A small builder of handling equipment supplies glass-processing shops and expects to sell 60 of these a year, each built to order. Its customers move heavy sheets between flat tables and upright racks. Two or three people now do this by hand, and both cuts and breakages are common.

They need a free-standing pillar jib with a hand-guided head that grips a sheet by one face, lifts it and turns it between flat and upright. One operator must manage it alone. The roofs carry no load, so the pillar bolts to a foundation cast for it. The shops are indoors, with wet floors and glass dust. Shop air is at every station, but electric power isn't. A sheet must never drop or be let go while it hangs, and the head must not fly up if the sheet breaks.

| Need | Target or limit |
|---|---|
| Sheets | 20 to 200 kg, up to 19 mm thick, 0.75 m square or larger |
| Tallest sheet carried upright | 2.2 m |
| Working radius from the turning axis | 0.7 to 3.0 m, over at least 180° |
| Height of a flat sheet's top face | 0.3 to 1.1 m |
| Lifting speed; tilt | 130 mm/s; 90° at 20°/s |
| Push to start a full load | at most 150 N |
| Grip on an upright sheet | at least twice its weight at the warning level |
| After loss of air | holds for 5 minutes and can be set down |
| Air supply | 0.6 to 0.8 MPa, 400 l/min |
| Overall height | at most 4.25 m |
| Foot | at most 0.85 m square |
| Mass | at most 550 kg |
| Works cost | at most €9,000, without foundation |

**Design reasoning**

**What hangs, and how far out**

The sheet weighs 1,962 N. I allow 50 kg for the head, and with lifter and trolley about 267 kg hangs from the boom, or 2.6 kN. The boom has to reach past 3.0 m, so I let the trolley run from 600 to 3,340 mm. At the far end the load makes 2.6 × 3.34 = 8.7 kN m about the turning axis, and the boom's own weight brings that to about 10.

Slewing and traversing stay manual. Motors would need power at the pillar and would eat into the cost aim. But an undriven trolley without a brake must not roll away by itself, so stiffness sizes the steelwork.

The turning axis stands 260 mm off the column's centre, which raises the moment at the foot to 11 kN m. A 273 × 8 mm tube sees only 26 MPa and leans about 2.8 mm per metre; a 219 × 8 tube would lean twice as much. The foot is a 740 mm plate on eight M20 anchors. Three of them at 0.685 m from the far edge share 11 kN m at about 5 kN each.

**A boom that stays level**

The trolley runs inside an enclosed track, which keeps glass dust off the running faces. I fold it from 4 mm sheet in two halves, 90 × 190 mm, welded along the ridge. As a plain cantilever it would drop 18 mm at full reach. Three times the wall would cure that but add 104 kg and break the mass limit. A tie above it weighs far less. It pulls 9.4 kN m / 0.334 m = 28 kN, which is 62 MPa in a 40 × 4 mm tube. Its stretch alone would allow about 9 mm, so beam and tie together sag less than either. A turnbuckle levels the boom.

Column and boom together then slope about 6 mm per metre, which pushes the trolley outward with some 15 N. Its four nylon wheels should resist with about 40 N.

The hinge turns on two taper roller bearings 30210, with 0.55 m between load centres. Each carries 10 / 0.55 = 18 kN against a static rating near 90. Stops allow 220° of slew.

**Lifting a sheet that hangs off-centre**

A rope balancer saves height, but the operator can't steer a sheet through a rope. I hang an air cylinder from the trolley, with its rod in tension. At 0.6 MPa, after 5% seal loss, an 80 mm bore pulls 2,410 N and the sheet with head weighs 2,450, so it fails. A 90 mm bore pulls 3,170 N. The stroke is 970 mm; with 1,000 the lower cups, standing upright, would run 23 mm into the floor.

An upright 19 mm sheet has its centre 170 mm ahead of the rod, which bends it with 1,962 × 0.170 = 330 N m, or about 105 MPa in 32 mm. I use quenched and tempered 42CrMo4. A short PTFE ring guides the rod; the bronze bush clears it, so the bending can't jam it there.

Above the cylinder, a thrust ball bearing lets the head swivel. Supply air passes through the hollow spindle, so no hose winds up.

**Turning the glass**

Tilting by hand would take far too much push. The upright sheet needs 1,962 N × 72.5 mm = 142 N m, about 145 with the frame. A 63 mm cylinder on the 106 mm crank gives only 133 at the ends of travel, even when it pushes. An 80 × 150 compact cylinder gives 201, pulling at 0.6 MPa. Its trunnion lies in line with the crank pin's two end positions, so the lever is 75 mm at both ends and longer between. A flat sheet may therefore be gripped 75 mm off its centre, which asks 147 N m.

Four 300 mm cups stand 400 × 370 mm apart and cover 700 × 670 mm, inside the smallest sheet with 25 mm to spare at either side. Each yields 10 mm on a spring. The two cross bars of the cup frame also serve as vacuum ducts.

**Logic without electricity**

An electric control would need a supply and sealed enclosures on a wet floor, so valves do the logic. A check valve traps the lift air, and a spring-applied 5 kN rod lock stops the head from rising if a sheet breaks. A load valve reads the cylinder's pressure and gives "release" air only while that is low. If the supply fails, a closed steel tube of 0.8 l holds vacuum and a 0.4 l air store still feeds "down".

A 10 mm hose climbs the column, passes a filter regulator and hangs in loops from three sliders under the boom. A coil takes air from the cylinder to the control box. Hoses to the cup frame have slack for the tilt.

**Making and building 60 a year**

No casting tool pays at this volume. Plates are laser-cut, with open outlines and holes; the rail, cup uprights and box are also folded. Tubes are sawn. Pins, housings and cylinder caps are machined from bar. The bearing seats, the rod's socket and the tilt bores are finished after welding, because welding moves them. The column's two shaft seats are bored loose and welded in line on a dummy shaft, with 0.2 mm of play. Bearings, seals, honed barrel, tilt cylinder, rod lock, suction pads, valves and rigging are bought.

The column goes onto its anchors first, then hinge and shaft, rail and tie. Sliders and trolley run in from the tip before the end cap closes it. The lifter is built on the bench and hung from one shackle pin, and comes off the same way for service. The control panel draws out on its tubes. Each machine is proof-loaded at 125%.

**Check**

- Sheets: 200 kg met for lift and tilt, and the smallest size met. At 20 kg the cylinder's pressure rises only from about 0.09 to 0.12 MPa, and the load valve is set at 0.11: to be tested.
- Tallest sheet: met; fully up, a 2.2 m sheet clears the floor by 212 mm.
- Radius and slew: met for small sheets; the trolley covers 0.60 to 3.34 m over 220°. Missed for the largest: lying flat and 1.9 m wide, a sheet meets the column inside a radius of about 0.8 m straight ahead and 1.1 m at 90° to either side. Nothing cheap cures that: does the buyer accept it?
- Flat height: met, 0.28 to 1.25 m where 0.3 to 1.1 is asked.
- Speeds: to be tested. Lifting at 130 mm/s needs about 240 l/min of free air, and throttles set both speeds.
- Tilt: 90° met between head and frame. But the lifter hangs freely, so a full upright sheet leans about 4° from plumb, a flat one about 2.5° from level, and the operator must steady it. Landing a flat sheet one edge first has to be tried. Glass racks usually lean likewise; does the buyer know any that don't?
- Push: to be tested; 40 N of rolling, 15 N of slope when pushing inward and 0.3 m/s² suggest 135 N.
- Grip: to be tested; on wet glass a miss is likely. At 60 kPa and friction 0.5 it is 4.1 times the weight if the cups' rims seal, and 2.16 if only the innermost lips do, 212 mm across. Pads of 250 mm would then hold only 1.5 times the weight and miss. Below a friction of 0.5 × 2 / 2.16 = 0.46 the 300 mm pads too would miss, so it must be measured on wet and dusty glass. Handbooks give wet surfaces only 0.2 to 0.3, where the inner lips would hold just 0.9 to 1.3 times the weight. So pads that grip better in the wet, or a ledge under the sheet, must be added.
- Loss of air: 5 minutes to be tested; setting down is provided for, also to be tested.
- No letting go: missed at the lowest stop. There the piston's stop can carry a flat sheet, about 0.26 m above the floor; the cylinder's pressure then falls and the load valve allows "release". Elsewhere to be tested, above all with a 20 kg sheet, which the load valve may not notice. That valve must also sense the pull between swivel and cylinder, which neither stop nor seals hide, and count a sheet as set down only while pull and pressure are both low; this costs some height. By the pull alone it would free the rod lock as soon as a sheet breaks. How it senses that pull, and at what settings, has to be worked out. The model below has neither this, nor the oil brake, nor the handle moved back, nor the better pads or ledge for wet glass, nor galvanised anchors, and each of them holds up its release.
- No flying up: missed while "up" holds the rod lock open. There 1,962 N would throw the 50 kg head up, so an oil brake beside the cylinder must limit its speed; its size has to be worked out. Otherwise the rod lock is there for this. Both are to be tested, above all with "up" held.
- Air supply: forces met at 0.6 MPa; consumption with the ejector running to be tested.
- Wet floors and glass dust: not shown. Track, lip seals and rod wiper keep dust out, but the anchors, their nuts and washers are only blackened and must be galvanised.
- Height: met, 3.82 m of 4.25. Foot: met, 740 mm of 850. Mass: met as drawn, at an estimated 487 kg of 550; the parts still to be added must fit in the other 63.
- Cost: not costed; parts and shop hours must be added up against the €9,000 before release. The folded rail, laser-cut and sawn weldments, compact bought cylinder and undriven axes serve it.

Other weak spots remain. Tilting to flat swings the sheet's lower edge back toward the operator, and a sheet deeper than about 0.85 m then reaches past the handle, so he must stand aside. The handle and buttons must therefore move back, past 2.2 / 2 + 0.075 = 1.18 m behind the cups' centre; that costs weight and room, and tips the hanging lifter back by an angle still to be checked. The handle sinks with the head, to 0.44 m at the lowest, so the new one must also reach up to where he can hold it standing. The two welds round the rod's socket carry the whole head, with no second path, so I have both crack-tested on every machine, before the post covers the lower one.

design.py (build123d, millimetres) builds the pieces and their assembly, and ends with product, the parts list, where each made piece names the folder of its shop programs. Its other words: bodies: what moves as one, the first standing still; joins: how the copies of a body hold; joints: a tree, each at 0 in the pose drawn; stops: copies that meet at the end of a range; loops: pins that close a linkage; couples: gears, screws, belts and cables; springs: their two ends; cables: drawn only; order: each copy with the way it comes from, and how far; show: about six seconds of the product at work; stands: false if it is held, hung or bolted down; mounted: what a wall, door or bench holds; carries: the load of its use; yearly: how many are made in a year; spec: the ratings, loads, sizes and flows of such a product; drives: what moves each axis; tools: tool points with their payload. Part 1 of 5:

FILE: design.py
"""Pillar jib glass manipulator: hand-guided slew, trolley and swivel, air lift, air tilt and a four-cup vacuum head.

The origin lies on the floor under the slew axis, and the boom runs along +x.
In the head, x is the operator's right, y points at the glass and z is up.
"""
import math

from build123d import *


# ---- Pose and travel
COLUMN_TURN = 12  # between the column's brackets and the boom
HEAD_TURN = -48
TROLLEY_X = 1775
SLEW_HALF = 110
SWING = 10
STROKE = 970  # at the lowest the upright cups still clear the floor
TILT = 90
CUP_TRAVEL = 10
PAYLOAD_KG = 200
AIR_MPA, AIR_MPA_MOST, VACUUM_BAR = 0.6, 0.8, 0.7
PAST_SEALS = 0.95  # the share of a cylinder's force that its seals leave

# ---- Threads and stock
G18, G14, G38 = 9.73, 13.16, 16.66  # pipe threads G1/8, G1/4 and G3/8 to ISO 228
PITCH = {4: 0.7, 5: 0.8, 6: 1, 8: 1.25, 10: 1.5, 12: 1.75, 16: 2, 20: 2.5, G18: 0.907, G14: 1.337, G38: 1.337}
CLEAR = {4: 4.5, 5: 5.5, 6: 6.6, 8: 9, 10: 11, 12: 13.5, 16: 17, 20: 24}
FINE = 1.5  # pitch of the fine threads
PORT_DEPTH = 10
THICK, PLATE, SHEET = 20, 10, 4
LEAD_IN = 0.5
WELD_PLAY = 0.4  # a cut hole over the round piece that is welded into it
RUN_PLAY = 0.04  # a journal under its bush
SIDE_PLAY = 0.4  # beside a hub, between welded plates
JIG_PLAY = 0.2  # in two seats that are welded in line on a dummy shaft
FINGER = 25  # the gap that crushes no finger, ISO 13854
PRESS, PRESS_CLOSES = 0.08, 0.06  # a bronze bush over its seat, and what its bore loses when pressed in
HOSE_MAIN, HOSE, HOSE_PILOT = 10, 8, 4

# ---- Column
BASE_SIDE, BASE_CORNER, GROUT_HOLE = 740, 10, 200
ANCHOR_PITCH, ANCHOR_LENGTH = 315, 80
ANCHORS = [(i * ANCHOR_PITCH, j * ANCHOR_PITCH) for i in (-1, 0, 1) for j in (-1, 0, 1) if i or j]
COLUMN_D, COLUMN_WALL = 273, 8
COLUMN_R = COLUMN_D / 2
TOP_Z = 3745  # underside of the top plate
GUSSET_W, GUSSET_H, GUSSET_TOE = 268, 480, 12
SLEW_OFFSET = 260
TOP_R, NOSE_R = 147, 48
BRACKET_Z, BRACKET_BACK = 3135, 25
RIB, RIB_TOE = 84, 8
LOOP_D, LOOP_R, LOOP_LEG = 10, 22, 26
KEEPER_R, KEEPER_T, KEEPER_TAIL, KEEPER_PITCH, KEEPER_HOLE = 33, 8, 48, 38, 18
KEEPER_SHIM = 1.6  # washers under its tail, packed to suit once the bearings are set
STOP_BLOCK_L, STOP_BLOCK_W, STOP_CIRCLE = 30, 20, 72  # the slew stops
VALVE_Z, VALVE_X, VALVE_SIDE, VALVE_DEEP, VALVE_PITCH = 1583, 157, 62, 32, 48
PAD_W, PAD_H, PAD_T = 76, 88, 5
PAD_SPLAY = math.atan2(PAD_W / 2, VALVE_X - PAD_T / 2)  # its legs stand square on the column
PAD_FOOT = (COLUMN_R * math.sin(PAD_SPLAY), COLUMN_R * math.cos(PAD_SPLAY) - VALVE_X)
PAD_LINE = [PAD_FOOT, (PAD_W / 2, -PAD_T / 2), (-PAD_W / 2, -PAD_T / 2), (-PAD_FOOT[0], PAD_FOOT[1])]
FILTER_X, FILTER_Z, FILTER_SIDE, FILTER_NECK, FILTER_PORT = 188, 2870, 40, 30, 17  # z: the face under its bracket
ANGLE_W, ANGLE_LEG, ANGLE_OUT, ANGLE_SCREWS = 46, 50, 75, (30, 42)
NECK_HOLE = FILTER_NECK + 0.6
ANGLE_LINE = [(SHEET / 2, -ANGLE_LEG), (SHEET / 2, SHEET / 2), (ANGLE_OUT, SHEET / 2)]
CLIP_TURN, CLIP_LEVELS, CLIP_REACH, CLIP_T, CLIP_W = 45, (1950, 2600), 13, 1.2, 10

# ---- Slew bearing: two taper roller bearings 30210 back to back, behind lip seals 60 x 90 x 10
SHAFT_D, JOURNAL_D, SHAFT_THREAD, SHAFT_PLAY = 50, 60, 36, 0.02
RACE_D, RACE_T, RACE_CONE, RACE_CUP, SEAL_W = 90, 21.75, 20, 17, 10
RACE_SEAT = RACE_D - 0.04  # P7, as the outer rings turn
HOUSING_D, HOUSING_H, HOUSING_RECESS = 110, 42, 3
SEAT_DEPTH = SEAL_W + 1 + RACE_T
HINGE_LOW, HINGE_TOP = 3166, 3740  # the housings' open ends
HINGE_D, HINGE_WALL = 95, 8
HINGE_TUBE_Z = HINGE_LOW + HOUSING_H - HOUSING_RECESS
HINGE_TUBE_L = HINGE_TOP - HINGE_LOW - 2 * (HOUSING_H - HOUSING_RECESS)
SPACER_H = HINGE_LOW + SEAL_W + 1 - BRACKET_Z - THICK
SHAFT_Z, SHAFT_TOP = 3101, TOP_Z + THICK + KEEPER_SHIM
SHAFT_L = SHAFT_TOP - SHAFT_Z
SHAFT_RELIEF = SHAFT_THREAD - 2.4
SHAFT_NECK = BRACKET_Z + 4 - SHAFT_Z  # where the thread meets the shank
SHAFT_SHOULDER = HINGE_TOP - SEAL_W - 1 - SHAFT_Z
GREASE_D, GREASE_CROSS, GREASE_DEPTH = 7, 4, 48
DISC_D, DISC_Z = 185, 3700

# ---- Boom: an enclosed track of two folded halves, welded along the ridge over a gauge bar in the slot
RAIL_X, RAIL_END, RAIL_Z, RAIL_H = 68, 3455, 3216, 190
RAIL_W, TRACK_W, SLOT_W = 90, 76, 26  # the trolley and the sliders still run if the slot comes out 1.5 narrower or 2 wider
RAIL_RIDGE, RAIL_EAVE, RAIL_WAIST, TRACK_H = 170, 160, 50, 34
RAIL_LINE = [(SHEET / 2, RAIL_H), (SHEET / 2, RAIL_RIDGE), ((RAIL_W - SHEET) / 2, RAIL_EAVE), ((RAIL_W - SHEET) / 2, RAIL_WAIST),
             ((TRACK_W - SHEET) / 2, TRACK_H), ((TRACK_W - SHEET) / 2, SHEET / 2), (SLOT_W / 2, SHEET / 2)]
ROOT_SHIM, SHIM_LOW, SHIM_HIGH = 1, 35, 60  # chosen to suit the rail as folded
ROOT_GAP = RAIL_W + 2 * ROOT_SHIM
ROOT_X = math.sqrt(HINGE_D**2 - ROOT_GAP**2) / 2
ROOT_END, ROOT_Z, ROOT_H = 232, HINGE_LOW + HOUSING_H, 180
ROOT_BOLTS, ROOT_BOLT_Z = (98, 195), 3320
FLOOR_X, FLOOR_CLIP, FLOOR_CLIP_TURN = 60, (214, -9), 25
ROOT_SLEEVE_D, ROOT_SLEEVE_WALL, ROOT_SLEEVE_L = 28, 5.5, RAIL_W - 2 * SHEET - 0.2  # faced to suit the rail as folded, they bear the bolts' full preload
STOP_X, STOP_BAR_H, BUMPER_Z = 485, 66, 55
BUMPER_D, BUMPER_H, BUMPER_STUD = 30, 20, 10
SLEEVE_D, SLEEVE_L, SLEEVE_FLAT = 20, 45, 9
SLEEVES = [(0, RAIL_H + SLEEVE_FLAT), (TRACK_W / 2 + SLEEVE_FLAT, 18), (-TRACK_W / 2 - SLEEVE_FLAT, 18)]
EAR = 14
SLIDERS = (667, 1150, 1210)
SLIDER_PARK = (330, 420, 480)
SLIDER_W, SLIDER_L, SLIDER_HEAD, SLIDER_NECK, SLIDER_DROP, SLIDER_EYE, SLIDER_PLAY = 50, 25, 14, SLOT_W - 2, 9, HOSE_MAIN, 0.8  # the eye grips the hose

# ---- Tie
TIE_ROOT, TIE_TIP = (81, 3660), (3117, 3432)
TIE_L = math.dist(TIE_ROOT, TIE_TIP)
TIE_SLOPE = math.degrees(math.atan2(TIE_ROOT[1] - TIE_TIP[1], TIE_TIP[0] - TIE_ROOT[0]))
TIE_D, TIE_WALL = 40, 4
EYE_T, EYE_D = 15, 42
EYE_SHIM = 0.5
FORK_GAP = EYE_T + 2 * EYE_SHIM
LUG_X = math.sqrt(HINGE_D**2 - FORK_GAP**2) / 2
LUG_OUT, LUG_FOOT, LUG_LOW = 104, 62, 3547
TIP_LUG_R, TIP_LUG_TAIL = 24, 72
TIP_FOOT_BACK, TIP_FOOT_OUT, TIP_FOOT_H, TIP_FOOT_R = 160, 120, 6, 8  # the lug's low foot spreads the tie's pull along the ridge
FORK_L, FORK_H, FORK_NOSE, FORK_THROAT = 100, 50, 28, 30
FILLER_NOSE = 32  # the filler tapers, so that its welds clear the lug's foot
TIE_BACK = FORK_L - FORK_NOSE
BUCKLE_SPAN, BUCKLE_L, BUCKLE_W, BUCKLE_BOSS, BUCKLE_SCREW = 440, 240, 52, 30, 160
BOLT_THREAD = 38  # of the M16 bolts to ISO 4014, whose plain shank carries the eye

# ---- Trolley, heights from the rail's underside
TROLLEY_HALF, TROLLEY_TOP, TROLLEY_SOLE, TONGUE_HALF, TONGUE_DROP = 95, 72, 8, 25, 1.2
SKID_L, SKID_W = 90, 50  # the plate under the rail, which keeps the trolley from lifting
WHEEL_D, WHEEL_W, WHEEL_X, WHEEL_Y, WHEEL_LIP, WHEEL_BARB = 60, 13, 55, 15.5, 1.5, 0.35
AXLE_Z = SHEET + WHEEL_D / 2
WHEEL_BEARING, GUIDE_BEARING = (12, 18.4, 32, 10), (8, 12.5, 22, 7)  # 6201 and 608: bore, inner ring, outside, width
AXLE_CLIP = WHEEL_Y + WHEEL_LIP + WHEEL_BEARING[3] + SIDE_PLAY / 2
GUIDE_X, GUIDE_SHIM = 75, 1.6
TROLLEY_RANGE = (STOP_X + BUMPER_H + TROLLEY_HALF, RAIL_END - BUMPER_H - TROLLEY_HALF)
CIRCLIPS = {12: (11.5, 1, 1.8, 3.3), 16: (15.2, 1, 2.2, 3.7), 20: (19, 1.2, 2.6, 4)}  # DIN 471: groove, thickness, back, lug

# ---- Hanger and swivel
RING_BORE, RING_WIRE, RING_DROP, EYE_SHANK = 30, 12, 26, 30  # eye bolt M12 with the ring of DIN 580
RING_Z = RAIL_Z - TONGUE_DROP - PLATE - RING_DROP
SHACKLE_GAP, SHACKLE_WIRE, SHACKLE_EAR, SHACKLE_PIN, PIN_Z = 24, 12, 26, 14, 3066
SHACKLE_W = SHACKLE_GAP + 2 * SHACKLE_WIRE
SHACKLE_NUT, SHACKLE_TAIL, SPLIT_HOLE = 7, 16, 4  # a bolt-type shackle: nut and split pin
SPLIT_AT = SHACKLE_W + SHACKLE_NUT + SPLIT_HOLE / 2 + 0.5
BOW_Z = RING_Z - RING_BORE / 2 - SHACKLE_GAP / 2
SWIVEL_D, SWIVEL_Z, SWIVEL_H = 72, 2961, 52
SWIVEL_FLOOR, SWIVEL_ROOM, SWIVEL_CIRCLE, SWIVEL_SPIGOT = 12, 44, 29, 3
CROWN_Z = SWIVEL_Z + SWIVEL_H
CROWN_SIDE, CROWN_H, CROWN_D, CROWN_SEAT, CROWN_PORT, CROWN_SPOT = 27, 33, 60, 24, 15, 33.5
CROWN_LUG_T, CROWN_LUG_R, CROWN_EYE = 20, 28, 16  # the eye holds a wrapped bush
CROWN_BORE, CROWN_HEADS, CROWN_SPOT_D = 21, 11, 22
SPINDLE_D, SPINDLE_FLANGE, SPINDLE_FLANGE_T, SPINDLE_SUNK, SPINDLE_CIRCLE = 20, 60, 7, 6, 22
SPINDLE_THREAD, SPINDLE_NECK, SPINDLE_L, SPINDLE_GROOVE = 16, 55.5, 71, 64
NOSE_D, AIR_WAY, COUNTERSINK = 14, 6, 13.5
NOSE_BUSH_OUT, NOSE_BUSH_L = 16, 5  # with the lower bush it takes the moment of an off-centre sheet
NOSE_GROOVE, FLANGE_RING, PISTON_RING = (10.7, 2.7), (16, 1.5), (21, 1.2)  # for O-rings 10 x 2, 12 x 2 and 18 x 1.5
THRUST_D, THRUST_H = 35, 10  # thrust ball bearing 51104
BUSH_D, BUSH_OUT, BUSH_L = 20, 23, 25  # wrapped bushes

# ---- Lift cylinder: the rated sheet and the head take three quarters of its pull at 0.6 MPa
BORE, BARREL_WALL, ROD_D = 90, 3, 32
CHROME = 0.03
ROD_GROUND = ROD_D - RUN_PLAY - 2 * CHROME
CAP_SIDE, CAP_ROUND, CAP_H, STAY_PITCH, STAY_D = 100, 132, 32, 76, 10
MOUTH_Z, TOP_CAP_Z = 1636, 2927
BARREL_L = TOP_CAP_Z - MOUTH_Z - CAP_H
STAYS = [(i * STAY_PITCH / 2, j * STAY_PITCH / 2) for i in (-1, 1) for j in (-1, 1)]
STAY_IN, STAY_NUT_D, STAY_NUT_L, STAY_END, STAY_THREAD = 16, 15, 20, 6, 24
STAY_HOLE = STAY_D + 0.5
STAY_L = TOP_CAP_Z + STAY_IN - MOUTH_Z - STAY_END
SPINDLE_Z = TOP_CAP_Z + CAP_H - SPINDLE_SUNK
SPINDLE_SHOULDER = SWIVEL_Z + SWIVEL_FLOOR + THRUST_H - SPINDLE_Z  # the nut clamps its washer here, at 40 N m, and leaves the bearing free
SPIGOT_H, SPIGOT_GROOVE, SPIGOT_RING = 8, (2, 5.1), 86  # for O-ring 85 x 2.5
TOP_PORT, MOUTH_PORT, DUCT_R = 14, 16, 35
CUSHION_D, CUSHION_BORE, CUSHION_T, CUSHION_SUNK = 50, 38, 5, 2
PISTON_H, PISTON_SOCKET, PISTON_WEB, PISTON_RECESS, CUP_GROOVE, BAND_GROOVE = 40, 10, 20, 32, (80, 5, 12), (87, 22, 32)
PISTON_Z = TOP_CAP_Z - SPIGOT_H - CUSHION_T + CUSHION_SUNK - PISTON_H
# An upright sheet bends the rod by up to 0.01 rad at the mouth. The bush clears it; it leans only on one short PTFE ring there and on the piston's band
GLAND_D, GLAND_FLANGE, GLAND_FLANGE_T, GLAND_NOSE, GLAND_L = 48, 54, 6, 41, 60
GLAND_BORE, GLAND_RELIEF, GLAND_LAND = 33, 35, 36
WIPER_GROOVE, RING_GROOVE, SEAL_GROOVE, RING_W, RING_PLAY = (40, 3, 7), (35, 11, 21), (40, 25, 31), 9.7, 0.06
STOP_TUBE_D, STOP_TUBE_WALL = 50, 5
STOP_TUBE_Z = MOUTH_Z + CAP_H + SPIGOT_H + GLAND_FLANGE_T
STOP_TUBE_L = PISTON_Z - STROKE - CUSHION_T - STOP_TUBE_Z
STOP_TUBE_SEAT = GLAND_L - CAP_H - SPIGOT_H - GLAND_FLANGE_T + 2
ROD_TAP, ROD_HOLE = 28, 8
LOCK_SIZE, LOCK_PORTS = (56, 30, 28), 16
CATCH_SIDE, CATCH_H = 90, 45
CATCH_BORE, CATCH_CIRCLE, CATCH_HEADS = 35, 35, (14, 9)
CATCH_PORT = ((-CATCH_SIDE / 2, 30, CATCH_H / 2), (-1, 0, 0))

# ---- Head
FLANGE_SIDE, FLANGE_Z = 70, MOUTH_Z - CATCH_H - FINGER - THICK  # fully up, it stays a finger below the rod lock
SOCKET_D, SOCKET_BORE, SOCKET_DEPTH, SOCKET_FLOOR = 40, ROD_D + 0.2, 45, 20  # bored after welding
SOCKET_BEVEL = 4  # the socket is MIG welded into the flange from both faces, and both welds are dressed flush before the post goes on
ROD_Z = FLANGE_Z + THICK - SOCKET_DEPTH
ROD_L = PISTON_Z + PISTON_SOCKET - ROD_Z
ROD_HOLE_Z = SOCKET_DEPTH + FINGER / 2
POST, POST_Z, TUBE_WALL, TUBE_R = 50, 1380, 4, 6
TANK_W, TANK_L, TANK_H, TANK_Y, TANK_Z = 120, 232, 40, -197, 1390
TANK_STUDS = [(i * 76, TANK_Y + j) for i in (-1, 1) for j in (-12, -42)]
TANK_PORTS = [(-12, -226), (62, -222)]
STUD_HOLE = 8
ARM_W, ARM_H = 40, 30
ARM_L = -TANK_Y - TANK_W / 2 - POST / 2
PIVOT_Y, PIVOT_Z, PIVOT_D = 97, 1312, 20
BOSS_D, BOSS_L, CHEEK_R = 40, 74, 28
CHEEK = [(-20, -19), (-47, 22), (-115, 76), (-115, 165), (-78, 165), (-19, 46), (18, 21)]  # about the pivot
WEB_X, WEB_T, TILT_BUSH_D, TILT_BUSH_FLANGE = 39, 15, 25, 36
CRANK_R, CRANK_DROOP, CRANK_END = 106, 50, 24
STUB_D, STUB_COLLAR, STUB_END = 24, 30, 4
TILT_PIN_HEAD, TILT_PIN_HALF = 30, WEB_X + WEB_T + SIDE_PLAY + 0.2

# ---- Tilt cylinder, compact 80 x 150 with the sizes of ISO 21287, fully out while the cups stand upright
RAM_BORE, RAM_STROKE, RAM_ROD, RAM_SIDE, RAM_CAP, RAM_BODY, RAM_PITCH = 80, 150, 20, 96, 19, 204, 72
RAM_CORNER, RAM_THREAD, RAM_NUT, RAM_TAP = 12, 28, 8, 16
RAM_X = CAP_SIDE / 2 + FINGER + RAM_SIDE / 2  # it clears the lift cylinder's corners however the head is turned on its rod
TRUNNION_D, TRUNNION_T, TRUNNION_W, TRUNNION_L, TRUNNION_BORE, TRUNNION_HEADS = 20, 28, 110, 20, 45, (17, 11)  # front trunnion flange for an 80 mm cylinder
SUPPORT_L, SUPPORT_W, SUPPORT_H, SUPPORT_R, SUPPORT_PITCH = 74, 23, 20, 18, 54
SUPPORT_X = (TRUNNION_W + SIDE_PLAY + SUPPORT_W) / 2
ROD_EYE_L, ROD_EYE_D, ROD_EYE_W, ROD_EYE_SHANK, BALL_D, BALL_W, EYE_PIN = 64, 38, 15, 22, 28.6, 21, 16  # rod end to ISO 12240-4, series K
EYE_PLAY = 2  # the ball floats along its pin and tilts, so the weldments needn't be true
YOKE_Z = TANK_Z + (TANK_H + ARM_H) / 2  # the cylinder bracket lies on the arm
YOKE_BACK, YOKE_THROAT, YOKE_GAP, YOKE_LEG = -85, -45, RAM_SIDE + 8, 29


def crank_pin(tilt):
    """Where the crank pin stands from the pivot, forward and up."""
    turn = math.radians(tilt - CRANK_DROOP)
    return -CRANK_R * math.cos(turn), CRANK_R * math.sin(turn)


# The trunnions lie on the line through the crank pin's two ends, so the lever is the same upright and flat, and longer between
RAM_LEAN = CRANK_DROOP - TILT / 2
RAM_Z = YOKE_Z + THICK + SUPPORT_H
RAM_L = (RAM_Z - PIVOT_Z - crank_pin(0)[1]) / math.cos(math.radians(RAM_LEAN))
RAM_Y = PIVOT_Y + crank_pin(0)[0] - RAM_L * math.sin(math.radians(RAM_LEAN))
RAM_NECK = RAM_L + TRUNNION_T / 2 - RAM_STROKE - RAM_NUT - ROD_EYE_L
RAM_LEVER = CRANK_R * math.cos(math.radians(TILT / 2))
SUPPORT_SCREWS = [(RAM_X + i * SUPPORT_X, RAM_Y + j * SUPPORT_PITCH / 2) for i in (1, -1) for j in (1, -1)]

# ---- Cup frame, about the pivot
CUP_X, CUP_Z, CUP_D = 200, 185, 300
UPRIGHT_W, UPRIGHT_DEEP, UPRIGHT_L, UPRIGHT_BACK = 50, 40, 530, -23
UPRIGHT_LINE = [((UPRIGHT_W - SHEET) / 2, UPRIGHT_DEEP), ((UPRIGHT_W - SHEET) / 2, SHEET / 2), ((SHEET - UPRIGHT_W) / 2, SHEET / 2), ((SHEET - UPRIGHT_W) / 2, UPRIGHT_DEEP)]
SCALLOP = [(98, UPRIGHT_DEEP), (134, 22), (240, 22), (UPRIGHT_L / 2, 30)]  # along the upright, and the flange's height there
BAR, BAR_Z, BAR_L = 30, 64, 2 * CUP_X - UPRIGHT_W
BAR_OUTLET, BAR_INLET = 150, 85
PLATE_Y, CUP_PLATE_D, CUP_PLATE_T, CUP_PAD_T = 23, 160, 12, 28
CUP_SCREW_R, CUP_PORT_R, CUP_PORT_TURN = 63, 44, 30
INSERT_D, INSERT_T, PORT_RING = 176, 10, (20, 1.5)  # the pad's plate, and the recess for O-ring 16 x 2 round its port
HUB_D, HUB_H, STEM_THREAD, STEM_HEAD, STEM_HEX = 28, 6, 17, 5, 24
GUIDE_L = 2 * BUSH_L + 2  # two bushes, so that a cup still slides when only its rim touches
GUIDE_BACK = GUIDE_L + CUP_TRAVEL + HUB_H - PLATE_Y + UPRIGHT_BACK  # it stands out behind the upright
STEM_RELIEF = (13, 4)
SPRING_D, SPRING_WIRE, SPRING_FREE, SPRING_COILS = 34, 2.5, 60, 4
SPRING_L = PLATE_Y - UPRIGHT_BACK - SHEET

# ---- Control box and handle
BOX_W, BOX_H, BOX_DEEP, BOX_BACK, BOX_Z, BOX_T, BOX_LIP = 300, 200, 126, -165, TANK_Z + TANK_H, 2, 18
PANEL_LEAN = 9.5
LEAN_SIN, LEAN_COS = math.sin(math.radians(PANEL_LEAN)), math.cos(math.radians(PANEL_LEAN))
BOX_TOP_DEEP = BOX_DEEP - BOX_H * LEAN_SIN / LEAN_COS
PANEL_H = 202
PANEL_Y = BOX_BACK - (BOX_DEEP + BOX_TOP_DEEP) / 2 - BOX_T * LEAN_COS  # the middle of its outer face
PANEL_Z = BOX_Z + BOX_H / 2 + BOX_T * LEAN_SIN
PANEL_SCREWS = [(i * 80, j * 90) for i in (-1, 1) for j in (-1, 1)]
CLINCH_HOLE = 5.4  # for self-clinching nuts M4
BUTTON_X, BUTTON_ROWS, BUTTON_HOLE, BUTTON_BEZEL = 113, (65, 8, -49), 22, 36  # 22 mm panel holes to IEC 60947-5-1
GAUGE_Y, GAUGE_D, DIAL_Y, DIAL_NECK = 42, 48, -22, 24
HANDLE_D, HANDLE_R, HANDLE_X, HANDLE_OUT = 16, 30, 180, 24
HANDLE_TOP, HANDLE_LOW, HANDLE_END, HANDLE_SCREW = 88, -131, -75, -55
HANDLE_POST_X, HANDLE_POST_D = 85, 14


def on_panel(up, out):
    """A point of the panel's frame as the head's y and z."""
    return PANEL_Y + up * LEAN_SIN - out * LEAN_COS, PANEL_Z + up * LEAN_COS + out * LEAN_SIN


LIP_HOLES = [(x, on_panel(up, -BOX_T)[0] - BOX_BACK, on_panel(up, -BOX_T)[1] - BOX_Z) for x, up in PANEL_SCREWS]
INWARD = (0, LEAN_COS, -LEAN_SIN)
HANDLE_BAR = on_panel(HANDLE_LOW, HANDLE_OUT)
HANDLE_POST_L = TANK_Y - TANK_W / 2 - HANDLE_BAR[0] - HANDLE_D / 2
HANDLE_SPACER_L = HANDLE_X - HANDLE_D / 2 - BOX_W / 2
BOX_LINE = [(y + BOX_T / 2 * (LEAN_COS + LEAN_SIN**2 / LEAN_COS) + BOX_T / 2 * up * LEAN_SIN / LEAN_COS + lip * up * LEAN_SIN, z + BOX_T / 2 * up + lip * up * LEAN_COS)
            for y, z, up, lip in [(-BOX_DEEP, 0, 1, BOX_LIP), (-BOX_DEEP, 0, 1, 0), (-BOX_TOP_DEEP, BOX_H, -1, 0), (-BOX_TOP_DEEP, BOX_H, -1, BOX_LIP)]]
BOX_LINE[2:2] = [(-BOX_T / 2, BOX_T / 2), (-BOX_T / 2, BOX_H - BOX_T / 2)]

# ---- Air units on the box's back wall, seen from the panel
LEFT, RIGHT, DOWN, UP, REAR, FRONT = (-1, 0, 0), (1, 0, 0), (0, -1, 0), (0, 1, 0), (0, 0, -1), (0, 0, 1)
COLLAR = 4  # height of a built-in push-in port
WALL_PORT, WALL_PILOT = 21, 13  # the wall's holes round the fittings
UNITS = {
    "Main regulator": dict(at=(-45, -52), size=(46, 46, 34), screws=[(-16, -16), (16, 16)], rear=[(0, 0)],
                           ports={"in": ((-23, 7, 17), LEFT, HOSE), "pilot": ((23, 12, 24), RIGHT, HOSE_PILOT)}),
    "Ejector": dict(at=(-40, -12), size=(70, 20, 28), screws=[(-20, 0), (12, 0)], rear=[],
                    ports={"in": ((-35, 0, 17), LEFT, HOSE), "vacuum": ((28, 0, 28), FRONT, HOSE)}),
    "Tilt valve": dict(at=(60, 22), size=(74, 24, 28), screws=[(-31, 0), (31, 0)], rear=[(-13, 0), (13, 0)],
                       ports={"in": ((-37, 0, 17), LEFT, HOSE), "flat": ((-22, 0, 28), FRONT, HOSE_PILOT), "upright": ((6, 0, 28), FRONT, HOSE_PILOT)}),
    "Empty regulator": dict(at=(-66, 52), size=(32, 32, 28), screws=[(-10, 10), (10, -10)], rear=[],
                            ports={"in": ((-16, -8, 17), LEFT, HOSE_PILOT), "out": ((16, -10, 17), RIGHT, HOSE_PILOT)}),
    "Selector": dict(at=(-5, 74), size=(56, 22, 24), screws=[(-21, 0), (21, 0)], rear=[],
                     ports={"empty": ((-14, -11, 17), DOWN, HOSE_PILOT), "out": ((0, -11, 17), DOWN, HOSE_PILOT), "loaded": ((-14, 0, 24), FRONT, HOSE_PILOT),
                            "up": ((28, 0, 14), RIGHT, HOSE_PILOT)}),
    "Vacuum switch": dict(at=(85, 70), size=(36, 34, 24), screws=[(-9, 9), (9, 9)], rear=[],
                          ports={"out": ((-18, 4, 14), LEFT, HOSE_PILOT), "out 2": ((-18, -9, 14), LEFT, HOSE_PILOT), "in": ((-12, 9, 24), FRONT, HOSE_PILOT),
                                 "whistle": ((-12, -9, 24), FRONT, HOSE_PILOT), "vacuum": ((18, 0, 14), RIGHT, HOSE_PILOT)}),
    "Suction valve": dict(at=(116, -6), size=(26, 56, 28), screws=[(0, -16), (0, 16)], rear=[],
                          ports={"in": ((-13, -8, 17), LEFT, HOSE), "out": ((0, -28, 17), DOWN, HOSE), "suck": ((0, -16, 28), FRONT, HOSE_PILOT), "release": ((0, 18, 28), FRONT, HOSE_PILOT)}),
    "Vacuum filter": dict(at=(116, -74), size=(56, 32, 28), screws=[(-23, 11), (23, 11)], rear=[(-13, -2), (13, -2)],
                          ports={"in": ((0, 16, 17), UP, HOSE), "gauge": ((-28, 6, 20), LEFT, HOSE_PILOT), "switch": ((21, 16, 18), UP, HOSE_PILOT)}),
    "Load valve": dict(at=(30, -60), size=(56, 26, 24), screws=[(-22, 0), (22, 0)], rear=[], pilots=[(-8, 0), (8, 0)],  # behind: the cylinder's pressure, the air store
                       ports={"in": ((-22, -7, 24), FRONT, HOSE_PILOT), "landed": ((-8, -6, 24), FRONT, HOSE_PILOT), "landed 2": ((-8, 6, 24), FRONT, HOSE_PILOT),
                              "carrying": ((8, -6, 24), FRONT, HOSE_PILOT), "carrying 2": ((8, 6, 24), FRONT, HOSE_PILOT)}),
    "Shuttle valve": dict(at=(40, -16), size=(50, 22, 20), screws=[(-20, 0), (20, 0)], rear=[], pilots=[(-8, 0), (8, 0)],  # behind: the rod lock, the lock valve
                          ports={"landed": ((-14, 0, 20), FRONT, HOSE_PILOT), "down": ((0, 0, 20), FRONT, HOSE_PILOT), "up": ((14, 0, 20), FRONT, HOSE_PILOT)}),
}
BUTTON_VALVE, BUTTON_PORTS = (30, 30, 34), {"in": (15, -7, -26), "out": (15, 7, -26)}  # it exhausts into the box
DIAL_BODY, DIAL_PORTS = (34, 34, 36), {"in": ((-17, -8, -26), LEFT), "out": ((-17, 8, -26), LEFT)}
GAUGE_PORT = ((6, 0, -34), RIGHT)
MANIFOLD_X, MANIFOLD_ENDS, MANIFOLD_W, MANIFOLD_DEEP, MANIFOLD_BORE_Z = -128, (-86, 72), 25, 30, 17
MANIFOLD_INLET, MANIFOLD_STORE, MANIFOLD_SCREWS = -68, 6, (-28, 34)
MANIFOLD_OUTLETS = {"main": (-45, RIGHT, G14), "ejector": (-12, RIGHT, G14), "tilt": (22, RIGHT, G14), "empty": (44, RIGHT, 5), "up": (57, RIGHT, 5), "suck": (5, RIGHT, 5),
                    "dial": (-28, RIGHT, 5), "load": (-68, RIGHT, 5), "flat": (-28, FRONT, 5), "upright": (-56, FRONT, 5)}
STORE_AT, STORE_D, STORE_L, STORE_FEET, STORE_FOOT = (-28, 68), 54, 200, (-72, 72), 5  # the air store, outside on the back wall
STORE_AXIS = STORE_FOOT + STORE_D / 2
STORE_PORTS = {name: ((x, -STORE_D / 2, -STORE_AXIS), DOWN) for name, x in (("in", -56), ("out", 40))}
FITTINGS = {HOSE_PILOT: (5, 4, 10, 15), HOSE: (G14, 7, 16, 21), HOSE_MAIN: (G14, 7, 18, 23)}  # thread, its length, hexagon, height
ELBOW_AXIS, ELBOW_REACH = 15.5, 23.5
COIL_X, COIL_Y, COIL_R, PILOT_COIL_R, COIL_TOP, COIL_PITCH, COIL_TURNS = -102, -46, 32, 39, 1596, 18, 8
WALL_SCREWS = [(u["at"][0] + x, u["at"][1] + y) for u in UNITS.values() for x, y in u["screws"]] + [(MANIFOLD_X, y) for y in MANIFOLD_SCREWS]
WALL_PORTS = [(MANIFOLD_X, MANIFOLD_INLET)] + [(u["at"][0] + x, u["at"][1] + y) for u in UNITS.values() for x, y in u["rear"]]
WALL_PILOTS = [(MANIFOLD_X, MANIFOLD_STORE)] + [(u["at"][0] + x, u["at"][1] + y) for u in UNITS.values() for x, y in u.get("pilots", [])]
STORE_SCREWS = [(STORE_AT[0] + x, STORE_AT[1]) for x in STORE_FEET]
WALL_HOLES = [(WALL_SCREWS + STORE_SCREWS, CLEAR[4]), (WALL_PORTS, WALL_PORT), (WALL_PILOTS, WALL_PILOT)]

# ---- Tapped holes
VALVE_SCREWS = [(i * VALVE_PITCH / 2, j * VALVE_PITCH / 2) for i in (-1, 1) for j in (-1, 1)]
SHAFT_SCREWS = [(0, j * KEEPER_PITCH / 2) for j in (-1, 1)]
KEEPER_SCREWS = [(SLEW_OFFSET - KEEPER_TAIL, y) for x, y in SHAFT_SCREWS]
BORER_SCREWS = [(SLEW_OFFSET - 80, j * 40) for j in (-1, 1)]  # hold the loose bracket while its seat is bored
RAM_SCREWS = [(i * RAM_PITCH / 2, j * RAM_PITCH / 2) for i in (-1, 1) for j in (-1, 1)]


def polar(r, degrees):
    return r * math.cos(math.radians(degrees)), r * math.sin(math.radians(degrees))


def circle_of(r, count, start=0):
    return [polar(r, start + 360 * k / count) for k in range(count)]


THROUGH_TAPS = {  # mouth, direction, thread, wall
    "column_tube": [((COLUMN_R, 0, FILTER_Z - down - THICK), LEFT, 5, COLUMN_WALL) for down in ANGLE_SCREWS]
    + [((*polar(COLUMN_R, CLIP_TURN), z - THICK), (*polar(-1, CLIP_TURN), 0), 5, COLUMN_WALL) for z in CLIP_LEVELS],
    "top_plate": [((x, y, THICK), REAR, 8, THICK) for x, y in KEEPER_SCREWS],
    "lower_bracket": [((x, y, THICK), REAR, 8, THICK) for x, y in BORER_SCREWS],
    "valve_pad": [((x, 0, PAD_H / 2 + z), DOWN, 5, PAD_T) for x, z in VALVE_SCREWS],
    "root_floor": [((*FLOOR_CLIP, 0), FRONT, 5, RAIL_Z - ROOT_Z)],
    "end_cap": [((0, BUMPER_Z, 0), FRONT, 8, PLATE)],
    "cylinder_bracket": [((x, y, THICK), REAR, 10, THICK) for x, y in SUPPORT_SCREWS],
    "pivot_boss": [((BOSS_D / 2, 0, 0), LEFT, 8, (BOSS_D - PIVOT_D) / 2)],
    "reserve_tube": [((y - TANK_Y, TANK_H / 2, x), DOWN, G14, TUBE_WALL) for x, y in TANK_PORTS],
    "cross_bar": [((0, BAR / 2, way * BAR_OUTLET), DOWN, G14, TUBE_WALL) for way in (1, -1)],
    "cup_disc": [((*polar(CUP_PORT_R, CUP_PORT_TURN), 0), FRONT, G14, CUP_PLATE_T)],
}
THROUGH_TAPS["cross_bar"].append(((0, -BAR / 2, -BAR_INLET), UP, G14, TUBE_WALL))
TOP_DUCTS = [  # mouth, direction, diameter, depth: the supply from the spindle to the side port, and the upper room's vent
    ((0, 0, CAP_H - SPINDLE_SUNK), REAR, HOSE, CAP_H - SPINDLE_SUNK - TOP_PORT + 4), ((-CAP_SIDE / 2, 0, TOP_PORT), RIGHT, AIR_WAY, CAP_SIDE / 2),
    ((0, CAP_SIDE / 2, TOP_PORT), DOWN, AIR_WAY, CAP_SIDE / 2 - DUCT_R + 3), ((0, DUCT_R, -SPIGOT_H), FRONT, AIR_WAY, SPIGOT_H + TOP_PORT)]
BOTTOM_DUCT = ((-DUCT_R, 0, CAP_H + SPIGOT_H), REAR, HOSE, CAP_H + SPIGOT_H - MOUTH_PORT)  # lift air, up to the room under the piston
BLIND_TAPS = {  # mouth, direction, thread, depth
    "slew_shaft": [((0, 0, SHAFT_L), REAR, 10, 11)] + [((x, y, SHAFT_L), REAR, 8, 15) for x, y in SHAFT_SCREWS],
    "stop_bar": [((STOP_X, RAIL_Z + BUMPER_Z - ROOT_BOLT_Z, THICK / 2), LEFT, 8, 13)],
    "trolley_body": [((0, -TONGUE_DROP, THICK / 2), UP, 12, 24)] + [((way * GUIDE_X, TROLLEY_SOLE, THICK / 2), UP, 8, 14) for way in (1, -1)],
    "swivel_housing": [((x, y, SWIVEL_H), REAR, 6, 14) for x, y in circle_of(SWIVEL_CIRCLE, 4, 45)],
    "swivel_cap": [((-CROWN_SPOT, 0, CROWN_PORT), RIGHT, G14, PORT_DEPTH)],
    "top_cap": [((x, y, 0), FRONT, STAY_D, STAY_IN + 3) for x, y in STAYS] + [((x, y, CAP_H - SPINDLE_SUNK), REAR, 6, 15) for x, y in circle_of(SPINDLE_CIRCLE, 4, 45)]
    + [((-CAP_SIDE / 2, 0, TOP_PORT), RIGHT, G14, PORT_DEPTH), ((0, CAP_SIDE / 2, TOP_PORT), DOWN, G14, PORT_DEPTH)],
    "bottom_cap": [((-CAP_SIDE / 2, 0, MOUTH_PORT), RIGHT, G38, PORT_DEPTH + 2)] + [((x, y, 0), FRONT, 8, 17) for x, y in circle_of(CATCH_CIRCLE, 4, 45)],
    "piston_rod": [((0, 0, 0), FRONT, 16, ROD_TAP), ((0, 0, ROD_L), REAR, 16, ROD_TAP)],
    "handle_post": [((0, 0, HANDLE_POST_L), REAR, 6, 18)],
}


# ================================================================ Features
def shank(d, low, high, mode=Mode.ADD):
    """A cylinder about z at the current locations."""
    with Locations((0, 0, (low + high) / 2)):
        Cylinder(d / 2, abs(high - low), mode=mode)


def drilled(d, low, high):
    shank(d, low, high, Mode.SUBTRACT)


def facing(at, way, x=None):
    """A place whose z points along way."""
    return Plane(origin=at, z_dir=way, x_dir=x).location


def blind(at, way, d, depth):
    """A drilled hole that ends in the drill's point."""
    with Locations(facing(at, way)):
        drilled(d, 0, depth)
        with Locations((0, 0, depth)):
            Cone(d / 2, 0, 0.3 * d, align=(Align.CENTER, Align.CENTER, Align.MIN), mode=Mode.SUBTRACT)


def core(d):
    """The tap drill of a thread."""
    return round(d - PITCH[d], 1) if d != 8 else 6.8


def tapped(name):
    """Cuts all tapped holes of a piece."""
    for at, way, d, wall in THROUGH_TAPS.get(name, []):
        with Locations(facing(at, way)):
            drilled(d, -1, wall + 1)
    for at, way, d, depth in BLIND_TAPS.get(name, []):
        with Locations(facing(at, way)):
            drilled(d, 0, depth)
        blind(at, way, core(d), depth + 3 * PITCH[d])


def half_section(*points):
    """The section of a round piece, from (diameter, z) corners."""
    with BuildSketch(Plane.XZ) as section:
        Polygon(*[(d / 2, z) for d, z in points], align=None)
    return section.sketch


def ring_section(outside, bore, low, high, edge=LEAD_IN):
    """A plain ring with its four edges broken."""
    return half_section((bore, low + edge), (bore + 2 * edge, low), (outside - 2 * edge, low), (outside, low + edge),
                        (outside, high - edge), (outside - 2 * edge, high), (bore + 2 * edge, high), (bore, high - edge))


def folded(line, thickness, plane=Plane.XY):
    """The section of folded sheet along its middle line; the inside radius is one thickness."""
    with BuildSketch(plane) as section:
        with BuildLine():
            FilletPolyline(*line, radius=1.5 * thickness)
        trace(line_width=thickness)
    return section.sketch.clean()


def teardrop(big, small, to):
    """Two circles, about the origin and about a point, joined by their tangents."""
    turn, spread = math.degrees(math.atan2(to[1], to[0])), math.degrees(math.acos((big - small) / math.hypot(*to)))
    with BuildSketch() as outline:
        Circle(big)
        with Locations(to):
            Circle(small)
        Polygon(polar(big, turn - spread), Vector(to) + polar(small, turn - spread), Vector(to) + polar(small, turn + spread), polar(big, turn + spread), align=None)
    return outline.sketch


def box_section(width, height):
    """Cold-formed hollow section."""
    with BuildSketch() as section:
        RectangleRounded(width, height, TUBE_R)
        RectangleRounded(width - 2 * TUBE_WALL, height - 2 * TUBE_WALL, TUBE_R - TUBE_WALL, mode=Mode.SUBTRACT)
    return section.sketch


def hexagon(across, low, high):
    """A hexagon about z with its corners broken."""
    edge = 0.062 * across
    with BuildPart() as head:
        with BuildSketch(Plane.XY.offset(low)):
            RegularPolygon(across / 2, 6, major_radius=False)
        extrude(amount=high - low)
        revolve(half_section((0, low), (0.98 * across, low), (1.17 * across, low + edge), (1.17 * across, high - edge), (0.98 * across, high), (0, high)), Axis.Z, mode=Mode.INTERSECT)
    return head.part


def key_socket(across, top, depth):
    with BuildPart() as socket:
        with BuildSketch(Plane.XY.offset(top)):
            RegularPolygon(across / 2, 6, major_radius=False)
        extrude(amount=-depth)
    return socket.part


def circlip_groove(d, z, way=1):
    """The corners of a DIN 471 groove in a journal, from z onward."""
    floor, wide = CIRCLIPS[d][0], CIRCLIPS[d][1] + 0.1
    return [(d - RUN_PLAY, z), (floor, z), (floor, z + way * wide), (d - RUN_PLAY, z + way * wide)]


def pipe(d, wall, length):
    with BuildPart() as tube:
        with BuildSketch():
            Circle(d / 2)
            Circle(d / 2 - wall, mode=Mode.SUBTRACT)
        extrude(amount=length)
    return tube.part


# ================================================================ Column
def make_base_plate():
    with BuildPart() as plate:
        with BuildSketch():
            RectangleRounded(BASE_SIDE, BASE_SIDE, BASE_CORNER)
            Circle(GROUT_HOLE / 2, mode=Mode.SUBTRACT)  # vents the column
            with Locations(ANCHORS):
                Circle(CLEAR[20] / 2, mode=Mode.SUBTRACT)
        extrude(amount=THICK)
    return plate.part


def make_column_tube():
    with BuildPart() as tube:
        add(pipe(COLUMN_D, COLUMN_WALL, TOP_Z - THICK))
        tapped("column_tube")
    return tube.part


def make_gusset():
    with BuildPart() as gusset:
        with BuildSketch():
            Polygon((GUSSET_TOE, 0), (GUSSET_W, 0), (GUSSET_W, GUSSET_TOE), (GUSSET_TOE / 2, GUSSET_H), (0, GUSSET_H), (0, GUSSET_TOE), align=None)
        extrude(amount=PLATE)
    return gusset.part


def make_top_plate():
    with BuildPart() as plate:
        extrude(teardrop(TOP_R, NOSE_R, (SLEW_OFFSET, 0)), THICK)
        with Locations((SLEW_OFFSET, 0, THICK)):
            CounterSinkHole((JOURNAL_D + JIG_PLAY) / 2, (JOURNAL_D + JIG_PLAY) / 2 + LEAD_IN, counter_sink_angle=90)
        tapped("top_plate")
    return plate.part


def make_lower_bracket():
    with BuildPart() as bracket:
        with BuildSketch():
            add(teardrop(TOP_R, NOSE_R, (SLEW_OFFSET, 0)))
            split(bisect_by=Plane.YZ.offset(BRACKET_BACK))
            Circle(COLUMN_R, mode=Mode.SUBTRACT)
        extrude(amount=THICK)
        with Locations((SLEW_OFFSET, 0, THICK)):
            CounterSinkHole((SHAFT_D + JIG_PLAY) / 2, (SHAFT_D + JIG_PLAY) / 2 + LEAD_IN, counter_sink_angle=90)
        tapped("lower_bracket")
    return bracket.part


def make_bracket_rib():
    with BuildPart() as rib:
        with BuildSketch():
            Polygon((0, -RIB_TOE), (0, -RIB), (RIB_TOE / 2, -RIB), (RIB, -RIB_TOE / 2), (RIB, 0), (RIB_TOE, 0), align=None)
        extrude(amount=PLATE)
    return rib.part


def make_stop_block():
    with BuildPart() as block:
        with BuildSketch():
            RectangleRounded(STOP_BLOCK_L, STOP_BLOCK_W, 2)
        extrude(amount=THICK)
    return block.part


def make_lifting_loop():
    with BuildPart() as loop:
        with BuildLine(Plane.XZ) as path:
            Line((-LOOP_R, 0), (-LOOP_R, LOOP_LEG))
            ThreePointArc((-LOOP_R, LOOP_LEG), (0, LOOP_LEG + LOOP_R), (LOOP_R, LOOP_LEG))
            Line((LOOP_R, LOOP_LEG), (LOOP_R, 0))
        with BuildSketch():
            with Locations((-LOOP_R, 0)):
                Circle(LOOP_D / 2)
        sweep(path=path.line)
    return loop.part


def make_valve_pad():
    with BuildPart() as pad:
        extrude(folded(PAD_LINE, PAD_T), PAD_H, dir=FRONT)
        tapped("valve_pad")
    return pad.part


def make_regulator_bracket():
    with BuildPart() as bracket:
        extrude(folded(ANGLE_LINE, SHEET), ANGLE_W / 2, both=True)
        with Locations(facing((FILTER_X - COLUMN_R, 0, 0), UP)):
            drilled(NECK_HOLE, 0, SHEET)
        with Locations([facing((0, -down, 0), RIGHT) for down in ANGLE_SCREWS]):
            drilled(CLEAR[5], 0, SHEET)
    return bracket.part


# ================================================================ Slew bearing
def make_slew_shaft():
    seat, journal = SHAFT_D - SHAFT_PLAY, JOURNAL_D - RUN_PLAY
    with BuildPart() as shaft:
        revolve(half_section((0, 0), (SHAFT_THREAD - 3, 0), (SHAFT_THREAD, 1.5), (SHAFT_THREAD, SHAFT_NECK - 4), (SHAFT_RELIEF, SHAFT_NECK - 4), (SHAFT_RELIEF, SHAFT_NECK),
                             (seat - 2, SHAFT_NECK), (seat, SHAFT_NECK + 2), (seat, SHAFT_SHOULDER), (journal - 2, SHAFT_SHOULDER), (journal, SHAFT_SHOULDER + 2.5),
                             (journal, SHAFT_L - 1), (journal - 2, SHAFT_L), (0, SHAFT_L)), Axis.Z)
        tapped("slew_shaft")
        blind((0, 0, SHAFT_L), REAR, GREASE_D, GREASE_DEPTH + RACE_CONE)  # grease way: it fills the hinge tube, and old grease leaves past both seals
        blind((-seat / 2, 0, SHAFT_L - GREASE_DEPTH - RACE_CUP), RIGHT, GREASE_CROSS, seat / 2)
    return shaft.part


def make_seal_spacer():
    with BuildPart() as spacer:
        revolve(ring_section(JOURNAL_D, SHAFT_D + 0.1, 0, SPACER_H, 0.8), Axis.Z)
    return spacer.part


def make_keeper():
    """Screwed to the shaft's end and to the top plate, so that the shaft can't turn."""
    with BuildPart() as keeper:
        with BuildSketch():
            Circle(KEEPER_R)
            Rectangle(KEEPER_TAIL + 14, 2 * KEEPER_R, align=(Align.MAX, Align.CENTER))
            fillet(vertices().group_by(Axis.X)[0], 12)
            Circle(KEEPER_HOLE / 2, mode=Mode.SUBTRACT)
            with Locations(SHAFT_SCREWS + [(x - SLEW_OFFSET, y) for x, y in KEEPER_SCREWS]):
                Circle(CLEAR[8] / 2, mode=Mode.SUBTRACT)
        extrude(amount=KEEPER_T)
    return keeper.part


def make_hinge_tube():
    return pipe(HINGE_D, HINGE_WALL, HINGE_TUBE_L)


def make_bearing_housing():
    inside, recess = HINGE_D - 2 * HINGE_WALL, HINGE_D + WELD_PLAY
    with BuildPart() as housing:
        revolve(half_section((RACE_D + 1.2, 0), (HOUSING_D - 4, 0), (HOUSING_D, 2), (HOUSING_D, HOUSING_H - LEAD_IN), (HOUSING_D - 2 * LEAD_IN, HOUSING_H), (recess + 2 * LEAD_IN, HOUSING_H),
                             (recess, HOUSING_H - LEAD_IN), (recess, HOUSING_H - HOUSING_RECESS), (inside, HOUSING_H - HOUSING_RECESS), (inside, SEAT_DEPTH), (RACE_SEAT, SEAT_DEPTH), (RACE_SEAT, 1.6)), Axis.Z)
    return housing.part


def make_stop_disc():
    with BuildPart() as disc:
        with BuildSketch():
            Circle(DISC_D / 2)
            Circle((HOUSING_D + WELD_PLAY) / 2, mode=Mode.SUBTRACT)
        extrude(amount=THICK)
    return disc.part


def make_root_plate():
    with BuildPart() as plate:
        with BuildSketch():
            with Locations((ROOT_X, 0)):
                Rectangle(ROOT_END - ROOT_X, ROOT_H, align=Align.MIN)
            fillet(vertices().group_by(Axis.X)[-1], 4)
            with Locations([(x, ROOT_BOLT_Z - ROOT_Z) for x in ROOT_BOLTS]):
                Circle(CLEAR[16] / 2, mode=Mode.SUBTRACT)
        extrude(amount=PLATE)
    return plate.part


def make_root_floor():
    with BuildPart() as floor:
        with BuildSketch():
            with Locations((FLOOR_X, 0)):
                Rectangle(ROOT_END - 4 - FLOOR_X, ROOT_GAP, align=(Align.MIN, Align.CENTER))
        extrude(amount=RAIL_Z - ROOT_Z)
        tapped("root_floor")
    return floor.part


def make_root_shim():
    with BuildPart() as shim:
        with BuildSketch():
            with Locations((RAIL_X, -SHIM_LOW)):
                RectangleRounded(ROOT_END - 4 - RAIL_X, SHIM_LOW + SHIM_HIGH, 4, align=Align.MIN)
            with Locations([(x, 0) for x in ROOT_BOLTS]):
                Circle(CLEAR[16] / 2, mode=Mode.SUBTRACT)
        extrude(amount=ROOT_SHIM)
    return shim.part


def make_tie_lug():
    top, low = HINGE_TOP - HOUSING_H - TIE_ROOT[1], LUG_LOW - TIE_ROOT[1]
    with BuildPart() as lug:
        with BuildSketch():
            Polygon((LUG_X, low), (LUG_FOOT, low), (LUG_OUT, -12), (LUG_OUT, 14), (DISC_D / 2, top), (LUG_X, top), align=None)
            fillet(vertices().group_by(Axis.X)[-1], 20)
            with Locations((TIE_ROOT[0], 0)):
                Circle(CLEAR[16] / 2, mode=Mode.SUBTRACT)
        extrude(amount=PLATE)
    return lug.part


# ================================================================ Boom and tie
def make_far_rail_half():
    with BuildPart() as half:
        extrude(folded(RAIL_LINE, SHEET, Plane.YZ), RAIL_END - RAIL_X, dir=RIGHT)
        with Locations([facing((x - RAIL_X, RAIL_W / 2, ROOT_BOLT_Z - RAIL_Z), DOWN) for x in ROOT_BOLTS]):
            drilled(CLEAR[16], 0, SHEET)
    return half.part


def make_near_rail_half():
    with BuildPart() as half:
        add(mirror(make_far_rail_half(), Plane.XZ, mode=Mode.PRIVATE))
    return half.part


def make_rail_sleeve():
    with BuildPart() as sleeve:
        revolve(half_section((10, 0), (SLEEVE_D - 2, 0), (SLEEVE_D, 1), (SLEEVE_D, SLEEVE_L - 1), (SLEEVE_D - 2, SLEEVE_L), (10, SLEEVE_L)), Axis.Z)  # tapped M10
        split(bisect_by=Plane.YZ.offset(-SLEEVE_FLAT))  # the flat that lies on the rail
    return sleeve.part

def make_tip_lug():
    foot = RAIL_Z + RAIL_H - TIE_TIP[1]
    with BuildPart() as lug:
        with BuildSketch():
            add(teardrop(TIP_LUG_R, 3, (TIP_LUG_TAIL, foot + 3)))
            Polygon((-TIP_LUG_R, 0), (-TIP_LUG_R, foot), (TIP_LUG_TAIL, foot), (TIP_LUG_TAIL, foot + 3), align=None)
            with Locations((-TIP_FOOT_BACK, foot)):
                Rectangle(TIP_FOOT_BACK + TIP_FOOT_OUT, TIP_FOOT_H, align=(Align.MIN, Align.MIN))
            fillet(vertices().group_by(Axis.Y)[1].sort_by(Axis.X)[1:-1], TIP_FOOT_R)
            Circle(CLEAR[16] / 2, mode=Mode.SUBTRACT)
        extrude(amount=EYE_T)
    return lug.part


def make_end_cap():
    ear_y, ear_z = SLEEVES[1]
    side = [(ear_y + EAR, 0), (ear_y + EAR, ear_z + EAR), (RAIL_W / 2, RAIL_WAIST), (RAIL_W / 2, RAIL_EAVE + 6), (EAR, RAIL_H), (EAR, SLEEVES[0][1] + EAR)]
    with BuildPart() as cap:
        with BuildSketch():
            Polygon(*side, *[(-y, z) for y, z in reversed(side)], align=None)
            fillet(vertices(), 8)
            with Locations(SLEEVES):
                Circle(CLEAR[10] / 2, mode=Mode.SUBTRACT)
        extrude(amount=PLATE)
        tapped("end_cap")
    return cap.part


def make_stop_bar():
    half, nose = STOP_BAR_H / 2, RAIL_Z + BUMPER_Z - ROOT_BOLT_Z
    back, knee = ROOT_BOLTS[0] - half, ROOT_BOLTS[1] + half
    with BuildPart() as bar:
        with BuildSketch():
            Polygon((back, -half), (knee, -half), (STOP_X - 40, nose - 18), (STOP_X, nose - 18), (STOP_X, nose + 18), (knee, half), (back, half), align=None)
            with Locations([(x, 0) for x in ROOT_BOLTS]):
                Circle((ROOT_SLEEVE_D + WELD_PLAY) / 2, mode=Mode.SUBTRACT)
        extrude(amount=THICK)
        tapped("stop_bar")
    return bar.part


def make_root_sleeve():
    return pipe(ROOT_SLEEVE_D, ROOT_SLEEVE_WALL, ROOT_SLEEVE_L)


def make_tie_tube():
    return pipe(TIE_D, TIE_WALL, TIE_L - BUCKLE_SPAN - 2 * TIE_BACK)


def make_fork_plate():
    with BuildPart() as plate:
        with BuildSketch():
            with Locations((FORK_L / 2 - FORK_NOSE, 0)):
                Rectangle(FORK_L, FORK_H)
            fillet(vertices().group_by(Axis.X)[0], 8)
            Circle(CLEAR[16] / 2, mode=Mode.SUBTRACT)
        extrude(amount=THICK)
    return plate.part


def make_fork_filler():
    """Between the fork's plates; the tube is welded to the end of all three."""
    with BuildPart() as filler:
        with BuildSketch():
            Polygon((FORK_THROAT, -FILLER_NOSE / 2), (TIE_BACK, -TIE_D / 2), (TIE_BACK, TIE_D / 2), (FORK_THROAT, FILLER_NOSE / 2), align=None)
        extrude(amount=FORK_GAP)
    return filler.part


def make_hose_slider():
    neck = SLIDER_NECK / 2
    with BuildPart() as slider:
        with BuildSketch():
            with Locations((0, SHEET + SLIDER_HEAD / 2)):
                RectangleRounded(SLIDER_W, SLIDER_HEAD, 2)
            Polygon((-neck, -SLIDER_DROP), (neck, -SLIDER_DROP), (neck, SHEET), (-neck, SHEET), align=None)
            with Locations((0, -SLIDER_PLAY)):
                RectangleRounded(SLOT_W + 2 * SHEET + 4, SHEET + 1, 1, align=(Align.CENTER, Align.MAX))
            with Locations((0, -SLIDER_DROP)):
                Circle(neck)
                Circle(SLIDER_EYE / 2, mode=Mode.SUBTRACT)
        extrude(amount=SLIDER_L)
    return slider.part


# ================================================================ Trolley
def make_trolley_body():
    side = [(TONGUE_HALF, -TONGUE_DROP), (TONGUE_HALF, TROLLEY_SOLE), (TROLLEY_HALF, TROLLEY_SOLE), (TROLLEY_HALF, TROLLEY_TOP)]
    with BuildPart() as body:
        with BuildSketch():
            Polygon(*side, *[(-x, z) for x, z in reversed(side)], align=None)
            fillet(vertices(), 2)
        extrude(amount=THICK)
        with Locations((WHEEL_X, AXLE_Z, THICK), (-WHEEL_X, AXLE_Z, THICK)):
            CounterSinkHole(WHEEL_BEARING[0] / 2, WHEEL_BEARING[0] / 2 + LEAD_IN, counter_sink_angle=90)
        tapped("trolley_body")
    return body.part


def make_skid_plate():
    with BuildPart() as plate:
        with BuildSketch():
            RectangleRounded(SKID_L, SKID_W, 6)
            Circle(CLEAR[12] / 2, mode=Mode.SUBTRACT)
        extrude(amount=PLATE)
    return plate.part
